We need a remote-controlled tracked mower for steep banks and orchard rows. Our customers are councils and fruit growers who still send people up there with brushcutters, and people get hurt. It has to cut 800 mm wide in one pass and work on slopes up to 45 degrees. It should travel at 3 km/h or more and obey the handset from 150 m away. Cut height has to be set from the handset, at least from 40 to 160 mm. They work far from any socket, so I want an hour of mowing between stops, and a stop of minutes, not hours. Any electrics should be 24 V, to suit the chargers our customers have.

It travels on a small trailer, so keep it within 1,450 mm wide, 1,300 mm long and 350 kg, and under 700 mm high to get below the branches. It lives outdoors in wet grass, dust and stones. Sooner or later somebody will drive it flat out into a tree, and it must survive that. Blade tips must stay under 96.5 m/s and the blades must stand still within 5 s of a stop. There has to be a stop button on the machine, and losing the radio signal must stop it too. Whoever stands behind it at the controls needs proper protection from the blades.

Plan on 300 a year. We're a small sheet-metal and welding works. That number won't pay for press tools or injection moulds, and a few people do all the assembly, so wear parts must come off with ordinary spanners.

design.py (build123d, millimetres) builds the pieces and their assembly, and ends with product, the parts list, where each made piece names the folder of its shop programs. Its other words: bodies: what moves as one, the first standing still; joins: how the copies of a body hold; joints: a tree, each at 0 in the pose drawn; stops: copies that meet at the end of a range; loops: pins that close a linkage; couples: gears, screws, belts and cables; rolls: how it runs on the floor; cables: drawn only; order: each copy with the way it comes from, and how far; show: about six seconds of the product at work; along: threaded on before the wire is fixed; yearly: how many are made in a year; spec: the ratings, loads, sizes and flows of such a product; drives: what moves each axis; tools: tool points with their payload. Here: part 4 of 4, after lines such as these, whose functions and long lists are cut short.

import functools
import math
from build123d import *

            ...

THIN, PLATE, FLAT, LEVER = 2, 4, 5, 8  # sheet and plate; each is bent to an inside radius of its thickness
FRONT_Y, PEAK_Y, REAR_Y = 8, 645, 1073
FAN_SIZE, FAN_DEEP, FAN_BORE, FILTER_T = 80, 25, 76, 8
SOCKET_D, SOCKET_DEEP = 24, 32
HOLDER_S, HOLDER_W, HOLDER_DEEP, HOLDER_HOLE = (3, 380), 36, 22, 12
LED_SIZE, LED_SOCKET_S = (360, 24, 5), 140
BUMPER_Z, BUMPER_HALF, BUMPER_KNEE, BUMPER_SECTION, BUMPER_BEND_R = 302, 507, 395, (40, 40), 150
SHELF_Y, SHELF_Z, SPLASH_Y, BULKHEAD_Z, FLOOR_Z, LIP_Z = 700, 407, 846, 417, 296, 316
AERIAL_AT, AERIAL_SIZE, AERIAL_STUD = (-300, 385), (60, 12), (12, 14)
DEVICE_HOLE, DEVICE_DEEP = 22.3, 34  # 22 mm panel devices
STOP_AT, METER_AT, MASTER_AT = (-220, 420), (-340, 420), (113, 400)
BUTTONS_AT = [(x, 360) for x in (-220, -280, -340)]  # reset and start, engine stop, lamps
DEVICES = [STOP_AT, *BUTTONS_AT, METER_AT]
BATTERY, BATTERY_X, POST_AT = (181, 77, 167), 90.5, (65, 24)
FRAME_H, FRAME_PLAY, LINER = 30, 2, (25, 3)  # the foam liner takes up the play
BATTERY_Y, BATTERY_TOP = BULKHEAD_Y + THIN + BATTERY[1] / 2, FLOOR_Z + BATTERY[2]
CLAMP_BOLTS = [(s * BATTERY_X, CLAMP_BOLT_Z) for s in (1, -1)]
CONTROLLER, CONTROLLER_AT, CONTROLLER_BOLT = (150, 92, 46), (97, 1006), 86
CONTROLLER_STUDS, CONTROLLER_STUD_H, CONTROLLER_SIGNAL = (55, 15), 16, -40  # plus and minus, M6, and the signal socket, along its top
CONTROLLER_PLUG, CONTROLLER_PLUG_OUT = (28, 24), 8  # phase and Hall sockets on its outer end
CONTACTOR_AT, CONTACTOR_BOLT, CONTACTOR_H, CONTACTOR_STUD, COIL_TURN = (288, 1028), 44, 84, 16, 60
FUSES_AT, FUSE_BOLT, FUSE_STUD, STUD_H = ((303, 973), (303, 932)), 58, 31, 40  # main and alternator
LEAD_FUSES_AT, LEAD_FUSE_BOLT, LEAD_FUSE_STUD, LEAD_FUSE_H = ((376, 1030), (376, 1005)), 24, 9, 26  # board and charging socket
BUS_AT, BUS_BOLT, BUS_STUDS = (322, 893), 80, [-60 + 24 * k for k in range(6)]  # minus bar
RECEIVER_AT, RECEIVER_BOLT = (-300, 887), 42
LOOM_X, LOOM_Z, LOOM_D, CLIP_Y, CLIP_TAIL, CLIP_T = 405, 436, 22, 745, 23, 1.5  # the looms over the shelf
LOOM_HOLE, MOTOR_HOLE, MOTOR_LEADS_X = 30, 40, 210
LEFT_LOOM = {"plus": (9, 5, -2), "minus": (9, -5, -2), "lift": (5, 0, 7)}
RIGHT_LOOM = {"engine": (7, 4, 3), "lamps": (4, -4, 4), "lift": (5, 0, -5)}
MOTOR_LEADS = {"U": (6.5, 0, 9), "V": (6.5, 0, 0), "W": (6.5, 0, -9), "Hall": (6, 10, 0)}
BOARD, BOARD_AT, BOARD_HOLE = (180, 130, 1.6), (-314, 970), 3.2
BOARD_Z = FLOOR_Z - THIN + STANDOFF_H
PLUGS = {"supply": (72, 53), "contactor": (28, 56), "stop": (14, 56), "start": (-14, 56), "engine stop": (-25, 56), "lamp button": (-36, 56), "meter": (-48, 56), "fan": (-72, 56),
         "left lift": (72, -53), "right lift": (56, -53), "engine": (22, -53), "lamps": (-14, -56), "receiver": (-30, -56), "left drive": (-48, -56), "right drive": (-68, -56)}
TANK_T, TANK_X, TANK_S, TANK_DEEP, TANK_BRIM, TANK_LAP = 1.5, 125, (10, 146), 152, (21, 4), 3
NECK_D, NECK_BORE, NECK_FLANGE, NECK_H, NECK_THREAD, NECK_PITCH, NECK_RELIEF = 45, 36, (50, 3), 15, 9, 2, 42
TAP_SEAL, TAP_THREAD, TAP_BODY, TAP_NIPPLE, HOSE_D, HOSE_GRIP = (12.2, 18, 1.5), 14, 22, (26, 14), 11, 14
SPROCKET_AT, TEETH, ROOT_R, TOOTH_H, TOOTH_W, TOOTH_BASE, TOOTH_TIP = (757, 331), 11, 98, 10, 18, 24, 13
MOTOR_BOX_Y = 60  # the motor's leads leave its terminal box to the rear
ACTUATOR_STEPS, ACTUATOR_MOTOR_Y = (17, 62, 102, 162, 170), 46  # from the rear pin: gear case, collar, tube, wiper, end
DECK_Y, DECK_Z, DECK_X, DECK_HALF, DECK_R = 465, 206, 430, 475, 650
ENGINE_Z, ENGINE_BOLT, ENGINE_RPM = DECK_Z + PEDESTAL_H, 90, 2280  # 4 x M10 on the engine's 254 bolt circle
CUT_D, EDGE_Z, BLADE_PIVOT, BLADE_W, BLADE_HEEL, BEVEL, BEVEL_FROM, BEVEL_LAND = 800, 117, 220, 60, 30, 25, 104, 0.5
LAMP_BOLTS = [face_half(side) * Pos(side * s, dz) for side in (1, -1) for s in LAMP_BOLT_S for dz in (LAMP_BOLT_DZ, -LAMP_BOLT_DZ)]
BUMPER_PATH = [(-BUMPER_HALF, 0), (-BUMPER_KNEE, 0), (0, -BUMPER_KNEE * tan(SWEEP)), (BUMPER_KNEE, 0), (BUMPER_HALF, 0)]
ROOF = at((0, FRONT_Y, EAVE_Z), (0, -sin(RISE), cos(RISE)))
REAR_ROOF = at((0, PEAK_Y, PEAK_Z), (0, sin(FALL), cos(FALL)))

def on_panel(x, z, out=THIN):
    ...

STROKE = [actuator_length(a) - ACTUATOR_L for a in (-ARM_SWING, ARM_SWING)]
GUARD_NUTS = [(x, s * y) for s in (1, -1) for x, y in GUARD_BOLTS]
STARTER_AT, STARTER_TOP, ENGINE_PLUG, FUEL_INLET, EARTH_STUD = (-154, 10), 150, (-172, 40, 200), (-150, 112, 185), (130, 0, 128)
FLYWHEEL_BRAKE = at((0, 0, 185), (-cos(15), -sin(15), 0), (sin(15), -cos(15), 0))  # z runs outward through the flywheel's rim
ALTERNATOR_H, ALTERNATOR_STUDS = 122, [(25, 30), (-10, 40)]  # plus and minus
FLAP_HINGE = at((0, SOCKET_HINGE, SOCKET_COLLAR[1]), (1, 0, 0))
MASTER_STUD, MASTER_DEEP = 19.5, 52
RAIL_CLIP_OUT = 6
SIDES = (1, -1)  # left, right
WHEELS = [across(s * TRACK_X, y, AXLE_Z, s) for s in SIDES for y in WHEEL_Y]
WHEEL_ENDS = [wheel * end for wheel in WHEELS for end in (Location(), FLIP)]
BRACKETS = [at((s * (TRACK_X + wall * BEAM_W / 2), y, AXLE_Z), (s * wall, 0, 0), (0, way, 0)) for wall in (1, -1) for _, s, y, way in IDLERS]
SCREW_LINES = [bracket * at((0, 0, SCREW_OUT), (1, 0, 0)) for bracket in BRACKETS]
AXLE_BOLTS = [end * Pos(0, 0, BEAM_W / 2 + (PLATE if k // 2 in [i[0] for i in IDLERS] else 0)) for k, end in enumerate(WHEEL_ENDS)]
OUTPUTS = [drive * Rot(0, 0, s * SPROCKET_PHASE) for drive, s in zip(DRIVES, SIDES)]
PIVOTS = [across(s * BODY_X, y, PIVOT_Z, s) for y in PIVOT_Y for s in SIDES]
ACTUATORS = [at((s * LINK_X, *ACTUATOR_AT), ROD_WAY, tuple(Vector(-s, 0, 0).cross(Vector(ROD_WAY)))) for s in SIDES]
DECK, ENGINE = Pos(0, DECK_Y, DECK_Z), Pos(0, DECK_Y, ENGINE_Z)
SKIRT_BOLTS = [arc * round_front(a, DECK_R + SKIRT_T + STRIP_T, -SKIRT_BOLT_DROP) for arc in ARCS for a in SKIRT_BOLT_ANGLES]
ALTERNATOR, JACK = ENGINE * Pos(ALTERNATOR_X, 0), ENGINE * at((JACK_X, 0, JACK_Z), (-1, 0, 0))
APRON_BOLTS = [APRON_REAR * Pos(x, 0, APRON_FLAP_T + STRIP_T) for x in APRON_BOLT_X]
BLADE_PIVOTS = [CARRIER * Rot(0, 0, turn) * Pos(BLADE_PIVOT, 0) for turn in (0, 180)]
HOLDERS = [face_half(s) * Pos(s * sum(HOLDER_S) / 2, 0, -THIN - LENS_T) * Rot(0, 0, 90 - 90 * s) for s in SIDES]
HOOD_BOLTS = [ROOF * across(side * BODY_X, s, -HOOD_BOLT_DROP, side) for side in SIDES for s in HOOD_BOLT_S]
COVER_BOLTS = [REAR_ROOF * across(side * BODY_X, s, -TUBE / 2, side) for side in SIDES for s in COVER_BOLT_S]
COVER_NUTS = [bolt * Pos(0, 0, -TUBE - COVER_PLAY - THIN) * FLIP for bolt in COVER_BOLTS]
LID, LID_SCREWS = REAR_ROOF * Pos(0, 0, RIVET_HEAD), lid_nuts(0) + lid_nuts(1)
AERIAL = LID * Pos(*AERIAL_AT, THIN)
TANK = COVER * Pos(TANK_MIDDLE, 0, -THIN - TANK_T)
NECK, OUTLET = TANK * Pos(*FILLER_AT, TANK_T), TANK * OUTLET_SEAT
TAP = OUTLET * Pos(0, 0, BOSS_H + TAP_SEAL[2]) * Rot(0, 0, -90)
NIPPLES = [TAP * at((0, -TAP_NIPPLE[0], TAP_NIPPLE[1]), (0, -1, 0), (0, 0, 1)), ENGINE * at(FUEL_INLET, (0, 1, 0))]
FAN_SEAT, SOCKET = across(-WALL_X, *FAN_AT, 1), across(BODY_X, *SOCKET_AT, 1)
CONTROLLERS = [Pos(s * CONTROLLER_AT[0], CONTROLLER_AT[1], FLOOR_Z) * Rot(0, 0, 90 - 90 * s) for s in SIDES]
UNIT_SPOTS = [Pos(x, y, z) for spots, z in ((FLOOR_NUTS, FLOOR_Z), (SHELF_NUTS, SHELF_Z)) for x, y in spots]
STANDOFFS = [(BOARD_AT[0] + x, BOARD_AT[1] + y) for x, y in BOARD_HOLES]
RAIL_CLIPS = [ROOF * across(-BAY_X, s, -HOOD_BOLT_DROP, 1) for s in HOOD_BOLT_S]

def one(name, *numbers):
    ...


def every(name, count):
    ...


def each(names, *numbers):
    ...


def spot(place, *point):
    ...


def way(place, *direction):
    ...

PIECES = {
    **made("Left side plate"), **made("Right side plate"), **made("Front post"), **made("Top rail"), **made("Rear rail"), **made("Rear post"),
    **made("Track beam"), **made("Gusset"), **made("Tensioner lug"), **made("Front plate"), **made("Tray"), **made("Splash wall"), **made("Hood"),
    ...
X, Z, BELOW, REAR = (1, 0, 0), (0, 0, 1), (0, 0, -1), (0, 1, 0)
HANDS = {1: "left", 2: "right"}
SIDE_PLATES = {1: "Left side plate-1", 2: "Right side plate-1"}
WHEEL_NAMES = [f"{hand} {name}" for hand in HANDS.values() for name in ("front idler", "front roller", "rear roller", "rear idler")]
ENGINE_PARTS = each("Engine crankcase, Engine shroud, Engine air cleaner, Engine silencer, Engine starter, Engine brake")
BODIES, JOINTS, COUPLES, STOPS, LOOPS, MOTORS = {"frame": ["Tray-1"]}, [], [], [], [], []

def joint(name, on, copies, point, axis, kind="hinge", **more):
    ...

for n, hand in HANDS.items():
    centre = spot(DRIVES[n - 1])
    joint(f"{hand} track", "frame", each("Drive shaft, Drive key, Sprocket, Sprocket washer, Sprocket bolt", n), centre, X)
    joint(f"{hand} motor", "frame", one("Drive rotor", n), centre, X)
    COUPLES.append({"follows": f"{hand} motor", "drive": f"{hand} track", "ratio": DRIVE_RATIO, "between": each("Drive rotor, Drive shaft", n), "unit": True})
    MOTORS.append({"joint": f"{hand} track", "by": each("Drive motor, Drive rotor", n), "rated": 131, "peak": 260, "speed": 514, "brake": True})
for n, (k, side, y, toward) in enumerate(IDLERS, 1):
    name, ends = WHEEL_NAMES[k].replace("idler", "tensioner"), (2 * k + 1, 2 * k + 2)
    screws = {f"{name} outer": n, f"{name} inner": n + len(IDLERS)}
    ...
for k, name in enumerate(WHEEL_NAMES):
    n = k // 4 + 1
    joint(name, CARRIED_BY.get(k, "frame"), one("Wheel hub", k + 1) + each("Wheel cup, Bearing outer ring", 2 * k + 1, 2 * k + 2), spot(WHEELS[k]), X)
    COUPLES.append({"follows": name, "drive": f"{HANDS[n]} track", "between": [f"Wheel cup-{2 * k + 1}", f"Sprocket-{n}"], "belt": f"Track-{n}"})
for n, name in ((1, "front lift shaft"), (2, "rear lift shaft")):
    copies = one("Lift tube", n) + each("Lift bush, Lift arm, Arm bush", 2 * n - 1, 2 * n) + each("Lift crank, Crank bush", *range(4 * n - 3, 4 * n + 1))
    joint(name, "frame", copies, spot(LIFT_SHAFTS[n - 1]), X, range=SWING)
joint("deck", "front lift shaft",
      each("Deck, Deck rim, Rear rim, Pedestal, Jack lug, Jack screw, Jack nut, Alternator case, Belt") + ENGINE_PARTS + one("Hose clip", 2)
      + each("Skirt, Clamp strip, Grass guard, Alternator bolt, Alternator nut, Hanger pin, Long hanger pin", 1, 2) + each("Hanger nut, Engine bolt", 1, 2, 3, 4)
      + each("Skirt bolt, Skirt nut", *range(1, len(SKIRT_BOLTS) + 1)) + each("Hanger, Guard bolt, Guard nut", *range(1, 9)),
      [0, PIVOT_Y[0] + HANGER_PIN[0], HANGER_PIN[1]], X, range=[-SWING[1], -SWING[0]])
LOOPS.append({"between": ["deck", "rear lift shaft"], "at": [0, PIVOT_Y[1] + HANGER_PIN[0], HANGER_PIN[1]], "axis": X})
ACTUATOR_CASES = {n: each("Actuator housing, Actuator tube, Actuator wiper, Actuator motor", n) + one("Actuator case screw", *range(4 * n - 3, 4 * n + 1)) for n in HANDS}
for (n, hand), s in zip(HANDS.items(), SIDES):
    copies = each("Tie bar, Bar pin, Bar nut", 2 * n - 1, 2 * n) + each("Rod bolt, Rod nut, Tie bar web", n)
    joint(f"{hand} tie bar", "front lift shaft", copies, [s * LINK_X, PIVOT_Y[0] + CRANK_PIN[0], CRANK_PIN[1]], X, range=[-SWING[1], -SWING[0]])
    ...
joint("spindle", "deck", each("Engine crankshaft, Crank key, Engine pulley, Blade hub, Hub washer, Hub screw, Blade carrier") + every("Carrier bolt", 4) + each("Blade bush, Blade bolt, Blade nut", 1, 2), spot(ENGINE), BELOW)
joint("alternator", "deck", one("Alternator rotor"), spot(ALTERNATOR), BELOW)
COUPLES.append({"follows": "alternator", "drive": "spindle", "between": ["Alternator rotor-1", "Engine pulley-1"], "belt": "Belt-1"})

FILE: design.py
MOTORS.append({"joint": "spindle", "by": ["Engine crankcase-1", "Engine crankshaft-1"], "rated": 40, "peak": 42, "speed": 6 * ENGINE_RPM, "brake": True})
for n in (1, 2):
    joint(f"blade {n}", "spindle", one("Blade", n), spot(BLADE_PIVOTS[n - 1]), Z, holds_by="load")  # it swings freely, and only the spin holds it out
joint("fan", "frame", one("Fan rotor"), spot(FAN_SEAT), X)
joint("socket flap", "frame", one("Socket flap"), spot(SOCKET * FLAP_HINGE), [0, -1, 0], range=[0, 120], holds_by="hand")
joint("stop button", "frame", one("Stop button head"), spot(on_panel(*STOP_AT)), [0, -1, 0], "slide", range=[0, 5], holds_by=each("Stop button head, Stop button body"))  # a twist frees it
joint("master switch", "frame", one("Master switch key"), spot(on_panel(*MASTER_AT)), [0, -1, 0], range=[0, 90], holds_by=each("Master switch key, Master switch body"))
for n, (name, place) in enumerate(zip(("start button", "engine stop button", "lamp button"), BUTTONS_AT), 1):
    joint(name, "frame", one("Push button cap", n), spot(on_panel(*place)), [0, -1, 0], "slide", range=[0, 2], holds_by="hand")
joint("fuel tap", "frame", one("Fuel tap lever"), spot(TAP), way(TAP), range=[0, 90], holds_by=each("Fuel tap lever, Fuel tap body"))
joint("fuel cap", "frame", one("Fuel cap"), spot(NECK), way(NECK), "screw", pitch=NECK_PITCH, range=[0, 360 * NECK_THREAD / NECK_PITCH], comes_out=True)

# ---- joins: welds are MIG fillets, all round on pads, hubs and levers and stitched 30 in 100 on the long seams; those of the tank and the rear box are closed seams
JOINS = []
CLINCH_NUTS = every("Clinch nut", len(UNIT_SPOTS + CLAMP_BOLTS + COVER_NUTS[1::2]))
TRAY_NUTS, SHELF_CLINCH, WALL_NUTS, COVER_CLINCH = CLINCH_NUTS[:-6], CLINCH_NUTS[-6:-4], CLINCH_NUTS[-4:-2], CLINCH_NUTS[-2:]
LID_RIVET_NUTS = every("Rivet nut", len(HOOD_BOLTS + LID_SCREWS))[len(HOOD_BOLTS):]


def join(kind, piece, others):
    JOINS.extend([piece, other, kind] for other in others)


for n, plate in SIDE_PLATES.items():
    tubes = each("Front post, Top rail, Rear rail, Rear post", n)
    join("weld", plate, tubes + one("Track beam", n) + one("Gusset", 3 * n - 2, 3 * n - 1, 3 * n) + each("Gearbox pad, Actuator pad", n) + each("Tray, Splash wall"))
    JOINS += [[a, b, "weld"] for a, b in zip(tubes, tubes[1:])]
    join("weld", f"Track beam-{n}", one("Tensioner lug", 2 * n - 1, 2 * n, 2 * n + 3, 2 * n + 4))
    join("weld", "Rear panel-1", one("Rear post", n))
    join("weld", "Front plate-1", one("Front post", n))
    join("crimp", f"Top rail-{n}", one("Rivet nut", *range(4 * n - 3, 4 * n + 1)))
    join("weld", f"Tie bar web-{n}", one("Tie bar", 2 * n - 1, 2 * n))
    join("glue", f"Lamp holder-{n}", one("LED bar", n))
    join("weld", f"Lift tube-{n}", one("Lift arm", 2 * n - 1, 2 * n) + one("Lift crank", *range(4 * n - 3, 4 * n + 1)))
join("press", "Tray-1", TRAY_NUTS + every("Standoff", len(STANDOFFS)))
join("weld", "Tray-1", each("Battery frame, Splash wall, Rear panel"))
join("weld", "Apron-1", one("Rear panel") + every("Rear post", 2))
join("press", "Splash wall-1", SHELF_CLINCH + WALL_NUTS)
join("press", "Rear cover-1", COVER_CLINCH + every("Tank bolt", 4))
join("crimp", "Splash wall-1", LID_RIVET_NUTS[:4])
join("crimp", "Rear panel-1", LID_RIVET_NUTS[4:])
join("snap", "Splash wall-1", each("Loom grommet, Harness grommet"))
join("snap", "Tray-1", every("Motor grommet", 2))
join("glue", "Splash wall-1", one("Lid gasket"))
join("press", "Filler neck-1", one("Filler collar"))
join("glue", "Battery clamp-1", one("Battery foam"))
join("glue", "Battery frame-1", one("Frame liner"))
join("press", "Deck-1", every("Guard nut", len(GUARD_NUTS)))
join("snap", "Top rail-2", every("Rail clip", len(RAIL_CLIPS)))
join("weld", "Tank lid-1", each("Tank trough, Tank front, Tank end, Filler neck"))
join("weld", "Tank trough-1", each("Tank front, Tank end"))
join("weld", "Tank front-1", one("Outlet boss"))
join("weld", "Deck-1", each("Deck rim, Rear rim, Pedestal") + every("Hanger", 8))
join("weld", "Pedestal-1", one("Jack lug"))
for k in range(1, 9):
    join("weld", f"Wheel hub-{k}", one("Wheel cup", 2 * k - 1, 2 * k))
    join("press", f"Wheel hub-{k}", one("Bearing outer ring", 2 * k - 1, 2 * k))
    join("press", f"Lift crank-{k}", one("Crank bush", k))
for k in range(1, 5):
    join("press", f"Lift arm-{k}", one("Arm bush", k))


# ---- order of assembly
def step(copies, direction=None, travel=60, **more):
    return {"put": copies, **({"from": list(direction), "travel": travel} if direction else {}), **more}


def group(name, steps, direction=None, travel=60, **more):
    return [{"group": name, "steps": steps}, step([f"@{name}"], direction, travel, **more)]


def along_own(name, places, travel=60, sense=1):
    """Each copy comes in along the z of its place; those that share a way go in one step."""
    ways = {}
    for n, place in enumerate(places, 1):
        ways.setdefault(tuple(way(place, 0, 0, sense)), []).append(f"{name}-{n}")
    return [step(copies, direction, travel) for direction, copies in ways.items()]


def side_wall(n, s):
    return [step([SIDE_PLATES[n]]), step(each("Gearbox pad, Actuator pad", n), (-s, 0, 0)), step(one("Gusset", 3 * n - 2, 3 * n - 1, 3 * n), (s, 0, 0), 100),
            *group(f"{HANDS[n]} beam", [step(one("Track beam", n)), step(one("Tensioner lug", 2 * n - 1, 2 * n), (s, 0, 0)),
                                        step(one("Tensioner lug", 2 * n + 3, 2 * n + 4), (-s, 0, 0))], (0, 0, -1)),
            step(one("Front post", n), (0, -1, 0)), step(one("Rear post", n), (0, 1, 0)), step(one("Top rail", n), way(ROOF)), step(one("Rear rail", n), way(REAR_ROOF))]


def wheel(k):
    out, back, a, b = way(WHEELS[k]), way(WHEELS[k], 0, 0, -1), 2 * k + 1, 2 * k + 2
    rings = "Bearing outer ring, Bearing inner ring"
    return group(WHEEL_NAMES[k], [step(one("Wheel hub", k + 1)), step(one("Wheel cup", a), out), step(one("Wheel cup", b), back), step(each(rings, a), out),
                                  step(one("Wheel axle", k + 1), back, 140), step(each(rings, b), back), step(one("Axle spacer", a), out), step(one("Axle spacer", b), back)], (0, 0, -1), 130)


def tensioner(n):
    out = way(SCREW_LINES[n - 1])
    back = [-v for v in out]
    steps = [step(one("Tensioner bracket", n)), step(one("Tensioner screw", n), back, 120), step(one("Tensioner jam nut", n), out, 120), step(one("Adjusting nut", n), out, 70)]
    return [*group(f"tensioner {n}", steps, path=[[50 * v for v in back], [60 * v for v in way(BRACKETS[n - 1])]]), step(one("Adjusting nut", n + len(BRACKETS)), out, 45)]


def track_drive(n, s):
    return [step(each("Drive gearbox, Drive motor, Drive brake, Drive rotor, Drive shaft", n), path=[[-125 * s, 0, 0], [0, 0, -390]]),
            *[step(one(name, *range(4 * n - 3, 4 * n + 1)), (s, 0, 0)) for name in ("Gearbox washer", "Gearbox bolt")], step(one("Drive key", n), way(OUTPUTS[n - 1], 1, 0, 0), 30),
            *[step(one(name, n), (s, 0, 0)) for name in ("Sprocket", "Sprocket washer", "Sprocket bolt")]]


def lift_shaft(n):
    steps = [step(one("Lift tube", n))]
    for k, s in zip((2 * n - 1, 2 * n), SIDES):
        inner, outer = (2 * k, 2 * k - 1) if s > 0 else (2 * k - 1, 2 * k)
        steps += [step([copy], (s, 0, 0), 420) for copy in one("Lift arm", k) + one("Lift crank", inner, outer)]
    for k, s in zip((2 * n - 1, 2 * n), SIDES):
        steps += [step(each("Arm bush, Lift bush", k), (s, 0, 0), 35), step(one("Crank bush", 2 * k - 1), X, 20), step(one("Crank bush", 2 * k), (-1, 0, 0), 20)]
    return steps + [step(one("Lift axle", n), X, 900)]


DECK_STEPS = [
    step(one("Deck")), step(every("Guard nut", len(GUARD_NUTS)), Z, 20), step(each("Deck rim, Rear rim"), BELOW, 100), step(one("Pedestal") + every("Hanger", 8), Z), step(one("Jack lug"), Z),
    *group("jack", [step(one("Jack screw")), step(one("Jack nut"), X, 40)], (-1, 0, 0)),
    *group("engine", [step(ENGINE_PARTS + one("Engine crankshaft")), step(one("Crank key"), X, 20)], Z, 120),
    step(every("Engine bolt", 4), BELOW, 100), step(one("Engine pulley"), BELOW, 100), step(each("Alternator case, Alternator rotor"), Z),
    step(every("Alternator bolt", 2), BELOW, 100),
    step(one("Belt"), in_place="wound"),  # laid over its pulleys through the deck's opening, with the alternator slid in
    step(every("Alternator nut", 2), Z),
    *[step(one(name), BELOW, 110) for name in ("Blade hub", "Hub washer", "Hub screw")],
    *[step(one("Grass guard", n), path=[[0, 0, -15], [0, 50 * s, 0], [0, 0, -100]]) for n, s in ((1, 1), (2, -1))], step(every("Guard bolt", len(GUARD_NUTS)), BELOW),
    *group("rotor", [step(one("Blade carrier")), *[step(every(name, 2), BELOW) for name in ("Blade", "Blade bush", "Blade bolt")], step(every("Blade nut", 2), Z)], BELOW),
    step(every("Carrier bolt", 4), BELOW),
    *[step(one(name, n), (0, s, 0)) for n, s in ((1, -1), (2, 1)) for name in ("Skirt", "Clamp strip")],
    *along_own("Skirt bolt", SKIRT_BOLTS, 30), *along_own("Skirt nut", SKIRT_BOLTS, 15, sense=-1),
    *group("front shaft", lift_shaft(1), Z), *group("rear shaft", lift_shaft(2), path=[[0, 0, 55], [0, 300, 0]]),
    *[s for n, side in zip(HANDS, SIDES) for s in (
        step(every("Hanger pin" if side > 0 else "Long hanger pin", 2), (side, 0, 0), 50), step(one("Hanger nut", n, n + 2), (-side, 0, 0), 20),
        *group(f"{HANDS[n]} tie bar", [step(one("Tie bar web", n)), step(one("Tie bar", 2 * n - 1), (side, 0, 0)), step(one("Tie bar", 2 * n), (-side, 0, 0))], Z),
        step(one("Bar pin", 2 * n - 1, 2 * n), (side, 0, 0), 70), step(one("Bar nut", 2 * n - 1, 2 * n), (-side, 0, 0), 20))]]
TANK_STEPS = [
    step(one("Tank trough")), step(one("Tank front"), way(OUTLET)), step(one("Outlet boss"), way(OUTLET)), step(one("Tank end"), way(TANK, 0, 1, 0)),
    *group("lid", [step(one("Tank lid")), step(one("Filler neck"), way(TANK))], way(TANK)),
    step(one("Tap seal"), way(OUTLET)), step(each("Fuel tap body, Fuel tap lever"), way(OUTLET)), step(one("Hose clip"), way(NIPPLES[0]), 25)]
ORDER = [
    *side_wall(1, 1),
    *group("tray", [step(one("Tray")), step(TRAY_NUTS + every("Standoff", len(STANDOFFS)), BELOW, 30), step(one("Battery frame"), Z), step(one("Rear panel"), REAR),
                    *group("splash wall", [step(one("Splash wall")), step(SHELF_CLINCH, BELOW, 20), step(WALL_NUTS, (0, -1, 0), 20)], (0, -1, 0))], (-1, 0, 0)),
    *group("right wall", side_wall(2, -1), (-1, 0, 0)), step(one("Front plate"), (0, -1, 0)), step(one("Apron"), REAR),
    *along_own("Rivet nut", HOOD_BOLTS + LID_SCREWS, 30), step(every("Rail clip", len(RAIL_CLIPS)), X, 20), step(each("Loom grommet, Harness grommet") + every("Motor grommet", 2), REAR, 20),
    *[s for k in range(8) for s in wheel(k)], step(every("Axle shim", len(WHEEL_ENDS)), BELOW, 70), *[s for n in range(1, len(BRACKETS) + 1) for s in tensioner(n)],
    step(every("Axle washer", len(AXLE_BOLTS)), BELOW, 70), *along_own("Axle bolt", AXLE_BOLTS, 40),
    *track_drive(1, 1), *track_drive(2, -1),
    step(one("Fan filter"), X), step(each("Fan frame, Fan rotor"), X), step(every("Fan screw", 4), (-1, 0, 0)), step(every("Fan nut", 4), X, 20),
    step(each("Charging socket, Socket flap"), X), step(every("Socket screw", 2), X, 30), step(every("Socket nut", 2), path=[[-50, 0, 0], [0, 0, 200]]),
    step(one("Lamp lens"), REAR), *[s for n in HANDS for s in group(f"lamp {n}", [step(one("Lamp holder", n)), step(one("LED bar", n), way(HOLDERS[n - 1]))], REAR)],
    *along_own("Lamp bolt", LAMP_BOLTS, 30), *along_own("Lamp nut", LAMP_BOLTS, 30, sense=-1),
    *group("bumper", [step(one("Bumper")), *[step(one("Bumper sleeve", n), (side, 0, 0), 100) for n, side in zip(HANDS, SIDES)]], (0, -1, 0)), step(every("Post sleeve", 2), BELOW),
    step(every("Bumper bolt", 2), (0, -1, 0), 110), step(every("Bumper washer", 2), REAR, 25), step(every("Bumper nut", 2), REAR, 25),
    step(one("Apron flap"), REAR), step(one("Apron strip"), REAR), step(every("Apron bolt", len(APRON_BOLTS)), REAR, 35), step(every("Apron nut", len(APRON_BOLTS)), (0, -1, 0), 15),
    *group("deck", DECK_STEPS, BELOW, 520), step(every("Pivot shim", len(PIVOTS)), BELOW, 130), *along_own("Pivot washer", PIVOTS), *along_own("Pivot bolt", PIVOTS),
    *[s for n, side in zip(HANDS, SIDES) for s in (
        *group(f"actuator {n}", [step(ACTUATOR_CASES[n] + one("Actuator rod", n)), step(one("Actuator pin", n), (side, 0, 0)),
                                 step(one("Actuator washer", n), (-side, 0, 0), 20), step(one("Actuator nut", n), (-side, 0, 0), 20)], path=[[0, 0, 38], [-120 * side, 0, 0], [0, 0, 200]]),
        step(each("Actuator bolt, Rod bolt", n), (side, 0, 0), 70), step(one("Rod nut", n), (-side, 0, 0), 20))],
    step(every("Track", 2), in_place="wound"),  # levered over its wheels with both idlers slid in, and tensioned afterwards
    *[step(copies, path=[[0, 0, FRAME_H + 1], [0, 30, 0], [0, 0, 280]]) for copies in (one("Frame liner"), one("Battery", 1), one("Battery", 2))],
    *group("battery clamp", [step(one("Battery clamp")), step(one("Battery foam"), BELOW)], path=[[0, 18, 6], [0, 0, 14], [0, 25, 0], [0, 0, 120]]), step(every("Battery bolt", 2), path=[[0, 45, 0], [0, 0, 140]]),
    *[step(copies, path=[[0, 0, 50], [dx, dy, 0], [0, 0, 270]]) for copies, dx, dy in
      ((every("Motor controller", 2), 0, -20), (one("Contactor"), 0, -30), (each("Bus bar, Receiver"), -10, 20), (every("Lead fuse", 2), -10, -10))],
    step(every("Main fuse", 2) + one("Control board"), Z, 330),
    *[step(one("Loom clip", n), path=[[0, 0, 20], [-15 * side, 0, 0], [0, 0, 200]]) for n, side in zip(HANDS, SIDES)],
    step(every("Unit bolt", len(UNIT_SPOTS)) + every("Board screw", len(STANDOFFS)), Z, 330), step(one("Hose clip", 2), REAR, 25),
    step(each("Stop button body, Stop button head, Voltmeter"), REAR), *[step(each("Push button body, Push button cap", n), REAR) for n in (1, 2, 3)],
    step(each("Master switch body, Master switch key"), path=[[0, -75, 0], [0, 0, 230]]), step(every("Panel nut", len(DEVICES)), (0, -1, 0)), step(one("Panel nut", len(DEVICES) + 1), REAR),
    step(one("Lid gasket"), way(LID)),
    *group("cover", [step(one("Rear cover")), *[step([nut], (-side, 0, 0), 20) for nut, side in zip(COVER_CLINCH, SIDES)], step(every("Tank bolt", 4), way(TANK)),
                     *group("tank", TANK_STEPS, way(TANK, 0, 0, -1)), step(every("Tank nut", 4), way(TANK, 0, 0, -1), 170), step(one("Filler collar"), way(TANK), 30)], Z, 250),
    *along_own("Cover sleeve", COVER_BOLTS), *along_own("Cover bolt", COVER_BOLTS), *along_own("Cover nut", COVER_NUTS[::2], 20), step(one("Fuel cap"), way(TANK)),
    *group("box lid", [step(one("Box lid")), step(one("Aerial"), way(LID)), step(one("Aerial nut"), way(LID, 0, 0, -1))], path=[way(LID, 0, 0, 1), way(LID, 0, 16, 0), way(LID, 0, 0, 80)]),
    step(every("Lid screw", len(LID_SCREWS)), way(LID), 30), step(one("Hood"), way(ROOF)), *along_own("Hood bolt", HOOD_BOLTS, 30)]

# ---- cables
def lead(d, finish, *route):
    """A cable round the corners of its route, bent to 3.2 diameters. At the name of a body it hangs in a free loop, and goes on on that body."""
    stretches, through = {"frame": []}, []
    for item in route:
        if isinstance(item, str):
            stretches[item] = []
        else:
            [*stretches.values()][-1].append(Vector(item))
    for body, corners in [(body, corners) for body, corners in stretches.items() if corners]:
        ways = [(b - a).normalized() for a, b in zip(corners, corners[1:])]
        through.append((body, corners[0], ways[0]))
        for corner, before, after in zip(corners[1:], ways, ways[1:]):
            cut = 3.2 * d * tan(before.get_angle(after) / 2)
            through += [(body, corner - before * cut, before), (body, corner + after * cut, after)]
        through.append((body, corners[-1], ways[-1]))
    return {"d": d, "finish": finish, "through": [[body, [round(v, 2) for v in p], [round(v, 4) for v in w]] for body, p, w in through]}


def plug(name, z, dy=0):
    """Up from a header on the control board."""
    x, y = BOARD_AT[0] + PLUGS[name][0], BOARD_AT[1] + PLUGS[name][1] + dy
    return (x, y, BOARD_Z + 8), (x, y, z)


def down(x, y, z, top):
    """From the height z down onto a stud or socket."""
    return [(x, y, z), (x, y, FLOOR_Z + top)]


def bus(k, z): return down(BUS_AT[0] + BUS_STUDS[k], BUS_AT[1], z, STUD_H)
def fuse(n, end, z): return down(FUSES_AT[n][0] + end * FUSE_STUD, FUSES_AT[n][1], z, STUD_H)
def lead_fuse(n, end, z): return down(LEAD_FUSES_AT[n][0] + end * LEAD_FUSE_STUD, LEAD_FUSES_AT[n][1], z, LEAD_FUSE_H)
def contactor(end, z): return down(CONTACTOR_AT[0] + end * CONTACTOR_STUD, CONTACTOR_AT[1], z, CONTACTOR_H)
def terminal(k, z): return down(CONTROLLER_AT[0] + CONTROLLER_STUDS[k], CONTROLLER_AT[1], z, CONTROLLER[2] + CONTROLLER_STUD_H)
def signal(side, z): return down(side * (CONTROLLER_AT[0] + CONTROLLER_SIGNAL), CONTROLLER_AT[1], z, CONTROLLER[2] + CONTROLLER_PLUG_OUT)


def device(place, y=1012):
    """Into the back of a panel device."""
    return (place[0], y, place[1]), spot(on_panel(*place), 0, 0, -DEVICE_DEEP)


def controller_link(k, sense):
    """From the left controller's stud to the right one's."""
    x, y, z = CONTROLLER_AT[0] + CONTROLLER_STUDS[k], CONTROLLER_AT[1], FLOOR_Z + CONTROLLER[2] + 10
    return [(side * x, y + sense * out, z) for side, out in ((1, 3), (1, 32), (-1, 32), (-1, 3))]


def motor_lead(side, name):
    """From the motor's terminal box, through the bulkhead, to its plug on the controller."""
    d, dx, dz = MOTOR_LEADS[name]
    x, z, hall = side * MOTOR_LEADS_X + dx, SPROCKET_AT[1] + dz, name == "Hall"
    socket = spot(CONTROLLERS[side < 0], CONTROLLER[0] / 2 + CONTROLLER_PLUG_OUT, CONTROLLER_PLUG[0] * (1 if hall else -1), CONTROLLER_PLUG[1] + dz)
    return lead(d, JET if hall else "orange rubber", (x, SPROCKET_AT[0] + MOTOR_BOX_Y, z), (x, 880, z), (x, *socket[1:]), socket)


def loom(side, name, back=885, front=712):
    """Forward through the grommet and the clip on the shelf."""
    _, dx, dz = (LEFT_LOOM if side > 0 else RIGHT_LOOM)[name]
    low = SHELF_Z + CLIP_T + LOOM_D / 2
    return [(side * LOOM_X + dx, y, z + dz) for y, z in ((back, LOOM_Z), (SPLASH_Y - 15, LOOM_Z), (CLIP_Y + 20, low), (front, low))]


RED, JET, GREY = "red rubber", "black rubber", "dark grey rubber"
PLUS, MINUS, MAIN, CHARGE = 0, 1, 0, 1
POST_X, POST_Y, POST_Z = BATTERY_X + POST_AT[0], BATTERY_Y + POST_AT[1], BATTERY_TOP + 7
MASTER_STUDS = [spot(on_panel(*MASTER_AT), s * MASTER_STUD, 0, -MASTER_DEEP) for s in (-1, 1)]
DYNAMO = [spot(ALTERNATOR, *p, ALTERNATOR_H + 12) for p in ALTERNATOR_STUDS]
STARTER_STUD = spot(ENGINE, STARTER_AT[0] - 8, STARTER_AT[1] + 62, 60)
ENGINE_SOCKET = spot(ENGINE, *ENGINE_PLUG)
MASTER_CONTACT = spot(on_panel(*MASTER_AT), 0, -18, 12 - MASTER_DEEP)
COIL = Pos(*CONTACTOR_AT, FLOOR_Z) * Rot(0, 0, COIL_TURN)
LUG_Z, ON_FLOOR = FLOOR_Z + STUD_H - 6, FLOOR_Z + 3

# Rails
#   24 V battery: two 12 V 22 Ah batteries in series. The alternator, 28 V 90 A, reaches them through a 150 A fuse of its own, ahead of main fuse and
#   master switch, so neither can part it from the batteries while it turns. 25 mm2.
#   24 V main: 150 A fuse, master switch, contactor. 25 mm2. The minus bar takes all returns.
#   24 V drive: from the 200 A contactor to the left controller, 25 mm2, and on to the right one, 16 mm2; 60 A each, and 120 A peak.
#   24 V board: from the contactor's input through a 15 A fuse, 1.5 mm2. F1, 7.5 A, feeds the lift; F3, 5 A, feeds starter solenoid and lamps;
#   F2, 2 A, feeds coils, flywheel brake, fan, meter and 5 V.
#   24 V charging: from the socket through a 15 A fuse to the alternator's fuse, so it works with the master switch off. 1.5 mm2.
#   5 V: converter U1 on the board, 0.5 A, for the microcontroller and the receiver.
# Loads and inputs
#   Track motors: left and right controller, by three phase leads of 10 mm2 each; their Hall sensors and 24 V brakes by the sensor cables.
#   Controllers: speed, reverse and brake release from J15 and J16. Receiver: J14; its aerial stands on the lid.
#   Lift actuators, 2.5 A each: reversing relays K1 and K2, J10 and J11. Each stops at its own end switch, or on overload when its twin has stopped first.
#   Engine, J12: starter solenoid from K3; low-oil switch; K4 frees the ignition and holds off the flywheel brake, 0.5 A. The starter takes 90 A from the
#   alternator's stud, and an earth lead of 16 mm2 returns it from the crankcase. The brake has the same feed as K4's coil, so the ignition is earthed when that fails.
#   Lamps, 0.75 A: K5, J13. Contactor coil: K6, J2. Fan: J9. Meter: J7. Push buttons: J4 to J6.
#   Stop button, J3, in series with the master switch's auxiliary contact: either cuts the coils of K1 to K4 and K6, so the contactor opens,
#   the track brakes close, the lift stands, and the flywheel brake stops engine and blades within 3 s.
CABLES = [
    lead(9, RED, (POST_AT[0] - BATTERY_X + 6, POST_Y, POST_Z), (BATTERY_X - POST_AT[0] - 6, POST_Y, POST_Z)),
    lead(9, RED, (POST_X + 6, POST_Y, POST_Z), *fuse(CHARGE, -1, POST_Z)),
    lead(9, RED, *[(FUSES_AT[n][0] - FUSE_STUD, FUSES_AT[n][1] + dy, LUG_Z) for n, dy in ((CHARGE, 4), (MAIN, -4))]),
    lead(9, RED, *fuse(MAIN, 1, MASTER_AT[1])[::-1], (MASTER_STUDS[0][0], FUSES_AT[MAIN][1], MASTER_AT[1]), MASTER_STUDS[0]),
    lead(9, RED, MASTER_STUDS[1], (MASTER_STUDS[1][0], 987, MASTER_AT[1]), (220, 987, 412), *contactor(1, 415)),
    lead(9, RED, (CONTACTOR_AT[0] - CONTACTOR_STUD - 4, CONTACTOR_AT[1], FLOOR_Z + CONTACTOR_H - 6), (CONTROLLER_AT[0] + CONTROLLER_STUDS[PLUS] + 60, CONTACTOR_AT[1], FLOOR_Z + CONTACTOR_H - 6),
         (CONTROLLER_AT[0] + CONTROLLER_STUDS[PLUS] + 25, CONTROLLER_AT[1], FLOOR_Z + CONTROLLER[2] + 10), (CONTROLLER_AT[0] + CONTROLLER_STUDS[PLUS] + 3, CONTROLLER_AT[1], FLOOR_Z + CONTROLLER[2] + 10)),
    lead(8, RED, *controller_link(PLUS, 1)), lead(8, JET, *controller_link(MINUS, -1)),
    lead(9, JET, *terminal(MINUS, 425)[::-1], *bus(0, 425)),
    lead(9, JET, (-POST_X, POST_Y + 6, POST_Z), (-POST_X, 950, POST_Z), (305, 950, 450), *bus(1, 420)),
    *[motor_lead(side, name) for side in SIDES for name in MOTOR_LEADS],
    lead(9, RED, *fuse(CHARGE, 1, LOOM_Z)[::-1], *loom(1, "plus", 918, 690), (406, 635, 480), "deck", (*DYNAMO[0][:2], 440), DYNAMO[0]),
    lead(9, JET, *bus(5, 365)[::-1], *loom(1, "minus", BUS_AT[1], 690), (392, 648, 480), "deck", (*DYNAMO[1][:2], 440), DYNAMO[1]),
    lead(8, RED, "deck", spot(ALTERNATOR, ALTERNATOR_STUDS[0][0], ALTERNATOR_STUDS[0][1] + 4, ALTERNATOR_H + 6), (DYNAMO[0][0], 590, DYNAMO[0][2] - 6),
         (DYNAMO[0][0], 590, ENGINE_Z + 5), (STARTER_STUD[0], 590, ENGINE_Z + 5), (STARTER_STUD[0], 590, STARTER_STUD[2]), STARTER_STUD),
    lead(8, JET, "deck", *[spot(ALTERNATOR, x, ALTERNATOR_STUDS[1][1], ALTERNATOR_H + 6) for x in (ALTERNATOR_STUDS[1][0] - 4, -55)], spot(ENGINE * Pos(EARTH_STUD), 32, 0, 0), spot(ENGINE, *EARTH_STUD)),
    lead(3, RED, (CONTACTOR_AT[0] + CONTACTOR_STUD + 4, CONTACTOR_AT[1], FLOOR_Z + CONTACTOR_H - 6), *lead_fuse(0, -1, FLOOR_Z + CONTACTOR_H - 6)),
    lead(3, RED, *lead_fuse(0, 1, 340)[::-1], (386, 1062.5, 340), (355, 1062.5, ON_FLOOR), (-212, 1062.5, ON_FLOOR), (-240, 1050, 345), *plug("supply", 345, 2.75)[::-1]),
    lead(3, JET, *plug("supply", 350, -2.75), (-219, 950, 350), (-219, 950, ON_FLOOR), (231, 950, ON_FLOOR), (231, 952, 345), (312, 952, 345), *bus(2, 352)),
    lead(3, RED, (FUSES_AT[CHARGE][0] + FUSE_STUD + 4, FUSES_AT[CHARGE][1], LUG_Z), (LEAD_FUSES_AT[1][0] - LEAD_FUSE_STUD, FUSES_AT[CHARGE][1], LUG_Z), *lead_fuse(1, -1, 340)),
    lead(3, RED, *[spot(SOCKET, -4, 0, z) for z in (-SOCKET_DEEP, -SOCKET_DEEP - 20)], (398, 989, 400), *lead_fuse(1, 1, 350)),
    lead(3, JET, *[spot(SOCKET, 4, 0, z) for z in (-SOCKET_DEEP, -SOCKET_DEEP - 40)], *bus(4, 395)),
    lead(4, GREY, *plug("contactor", 340), (-262, 1058, 338), (-190, 1058, 321), (238, 1058, 321), spot(COIL, 0, 40, 25)),
    lead(4, GREY, *plug("stop", 395), (-262, 1012, 420), *device(STOP_AT)), lead(3, GREY, *plug("meter", 395), (-362, 1005, 420), *device(METER_AT, 1005)),
    lead(3, GREY, *device((STOP_AT[0] + 5, STOP_AT[1]))[::-1], (MASTER_CONTACT[0], 1016, MASTER_CONTACT[2]), MASTER_CONTACT),
    *[lead(3, GREY, *plug(name, z), (BOARD_AT[0] + PLUGS[name][0] - 14, y + 4, z), *device(place, y)) for name, y, z, place in
      zip(("start", "engine stop", "lamp button"), (994, 986, 978), (338, 346, 354), BUTTONS_AT)],
    lead(3, GREY, *plug("fan", 440), *[spot(FAN_SEAT, 20, up, FILTER_T + FAN_DEEP / 2) for up in (64, FAN_SIZE / 2)]),
    lead(4, GREY, *plug("right drive", 372), (-330, 950, 372), *signal(-1, 385)),
    lead(4, GREY, *plug("left drive", 355), (-330, 937, 355), (-194, 937, 355), (-194, 937, ON_FLOOR), (57, 937, ON_FLOOR), (57, 937, 375), *signal(1, 375)),
    lead(4, GREY, *plug("receiver", 345), *down(RECEIVER_AT[0] - 15, RECEIVER_AT[1], 345, 30)),
    lead(3, JET, *[spot(AERIAL, 0, 0, -AERIAL_STUD[1] - z) for z in (0, 20)], (-200, 985, 450), (-200, 890, 450), *down(RECEIVER_AT[0] + 15, RECEIVER_AT[1], 400, 30)),
    lead(5, JET, *plug("left lift", 345), (-218, 943, 345), (-218, 943, ON_FLOOR), (226, 943, ON_FLOOR), (226, 864, ON_FLOOR), (360, 864, ON_FLOOR), (360, 864, 430), (378, 885, 455),
         *loom(1, "lift", 880, 725), (422, 690, 445), (422, 650, 445), "left actuator", *[spot(ACTUATORS[0], 0, ACTUATOR_MOTOR_Y, z) for z in (-50, 7)]),
    lead(5, JET, *plug("right lift", 400), *loom(-1, "lift", 880, 720), (-380, 660, 430), "right actuator", *[spot(ACTUATORS[1], 0, ACTUATOR_MOTOR_Y, z) for z in (-50, 7)]),
    lead(7, JET, *plug("engine", 435), *loom(-1, "engine", 885, 705), (-380, 680, 490), "deck", (-250, *ENGINE_SOCKET[1:]), ENGINE_SOCKET),
    lead(3, JET, "deck", *[spot(ENGINE * FLYWHEEL_BRAKE, 0, 0, z) for z in (215, 235)], *[spot(ENGINE, x, ENGINE_PLUG[1] - 9, ENGINE_PLUG[2]) for x in (-215, ENGINE_PLUG[0])]),
    lead(4, JET, *plug("lamps", 460), (-409, 912, 452), *loom(-1, "lamps", 880), (-400, 640, 560), spot(RAIL_CLIPS[-1], 50, 0, RAIL_CLIP_OUT), spot(RAIL_CLIPS[0], -20, 0, RAIL_CLIP_OUT),
         (-380, 70, 440), *[spot(HOLDERS[1], LED_SOCKET_S, 0, z) for z in (-70, THIN - HOLDER_DEEP - 10)]),

    lead(4, JET, *[spot(HOLDERS[n], -LED_SOCKET_S, 0, z) for n, z in ((0, THIN - HOLDER_DEEP - 10), (0, -55), (1, -55), (1, THIN - HOLDER_DEEP - 10))]),
    lead(HOSE_D, JET, *[spot(NIPPLES[0], 0, 0, z) for z in (-HOSE_GRIP, 8)], (100, 675, 500), (40, 675, 500), "deck", *[spot(NIPPLES[1], 0, 0, z) for z in (25, -HOSE_GRIP)]),
    lead(6, JET, spot(TAP, 0, 0, -TAP_THREAD), spot(TAP, 0, 0, -45), *[spot(TANK, 0, s, 6 - TANK_DEEP) for s in (95, TANK_S[1] - 10)]),
]

product = {
    "name": "Remote-controlled tracked slope mower, 800 mm cut",
    "yearly": 300,
    "pieces": PIECES, "bodies": BODIES, "joins": JOINS, "joints": JOINTS, "stops": STOPS, "loops": LOOPS, "couples": COUPLES, "drives": MOTORS,
    "rolls": {"along": [0, -1, 0], "wheels": [["left track", "Sprocket-1"], ["right track", "Sprocket-2"]]},
    "tools": [{"on": "Blade carrier-1", "at": [0, DECK_Y, EDGE_Z], "payload_kg": 0}],  # the middle of the cut; it carries no load
    "cables": CABLES, "order": ORDER,
    "show": [{"light": True, "seconds": 0.5}, {"move": {"left lift": STROKE[1]}, "seconds": 1}, {"move": {"left lift": STROKE[0] / 2, "spindle": 720}, "seconds": 1.5},
             {"move": {"roll": 800, "spindle": 2880}, "seconds": 3, "steady": True}],
    "spec": {"size": [1290, 1165, 625], "grams": 313000,
             "volts": 24, "watts": 2500,
             "loads": [{"joint": "left track", "newton_metres": 130},
                       {"joint": "spindle", "newton_metres": 40},  # 19 for the alternator at full output, and 21 for the blades
                       {"on": "Bumper-1", "newtons": 2500, "way": [0, 1, 0], "at": [0, FRONT_Y - BUMPER_SECTION[0] + BUMPER_PATH[2][1], BUMPER_Z]}]},  # both tracks push
}
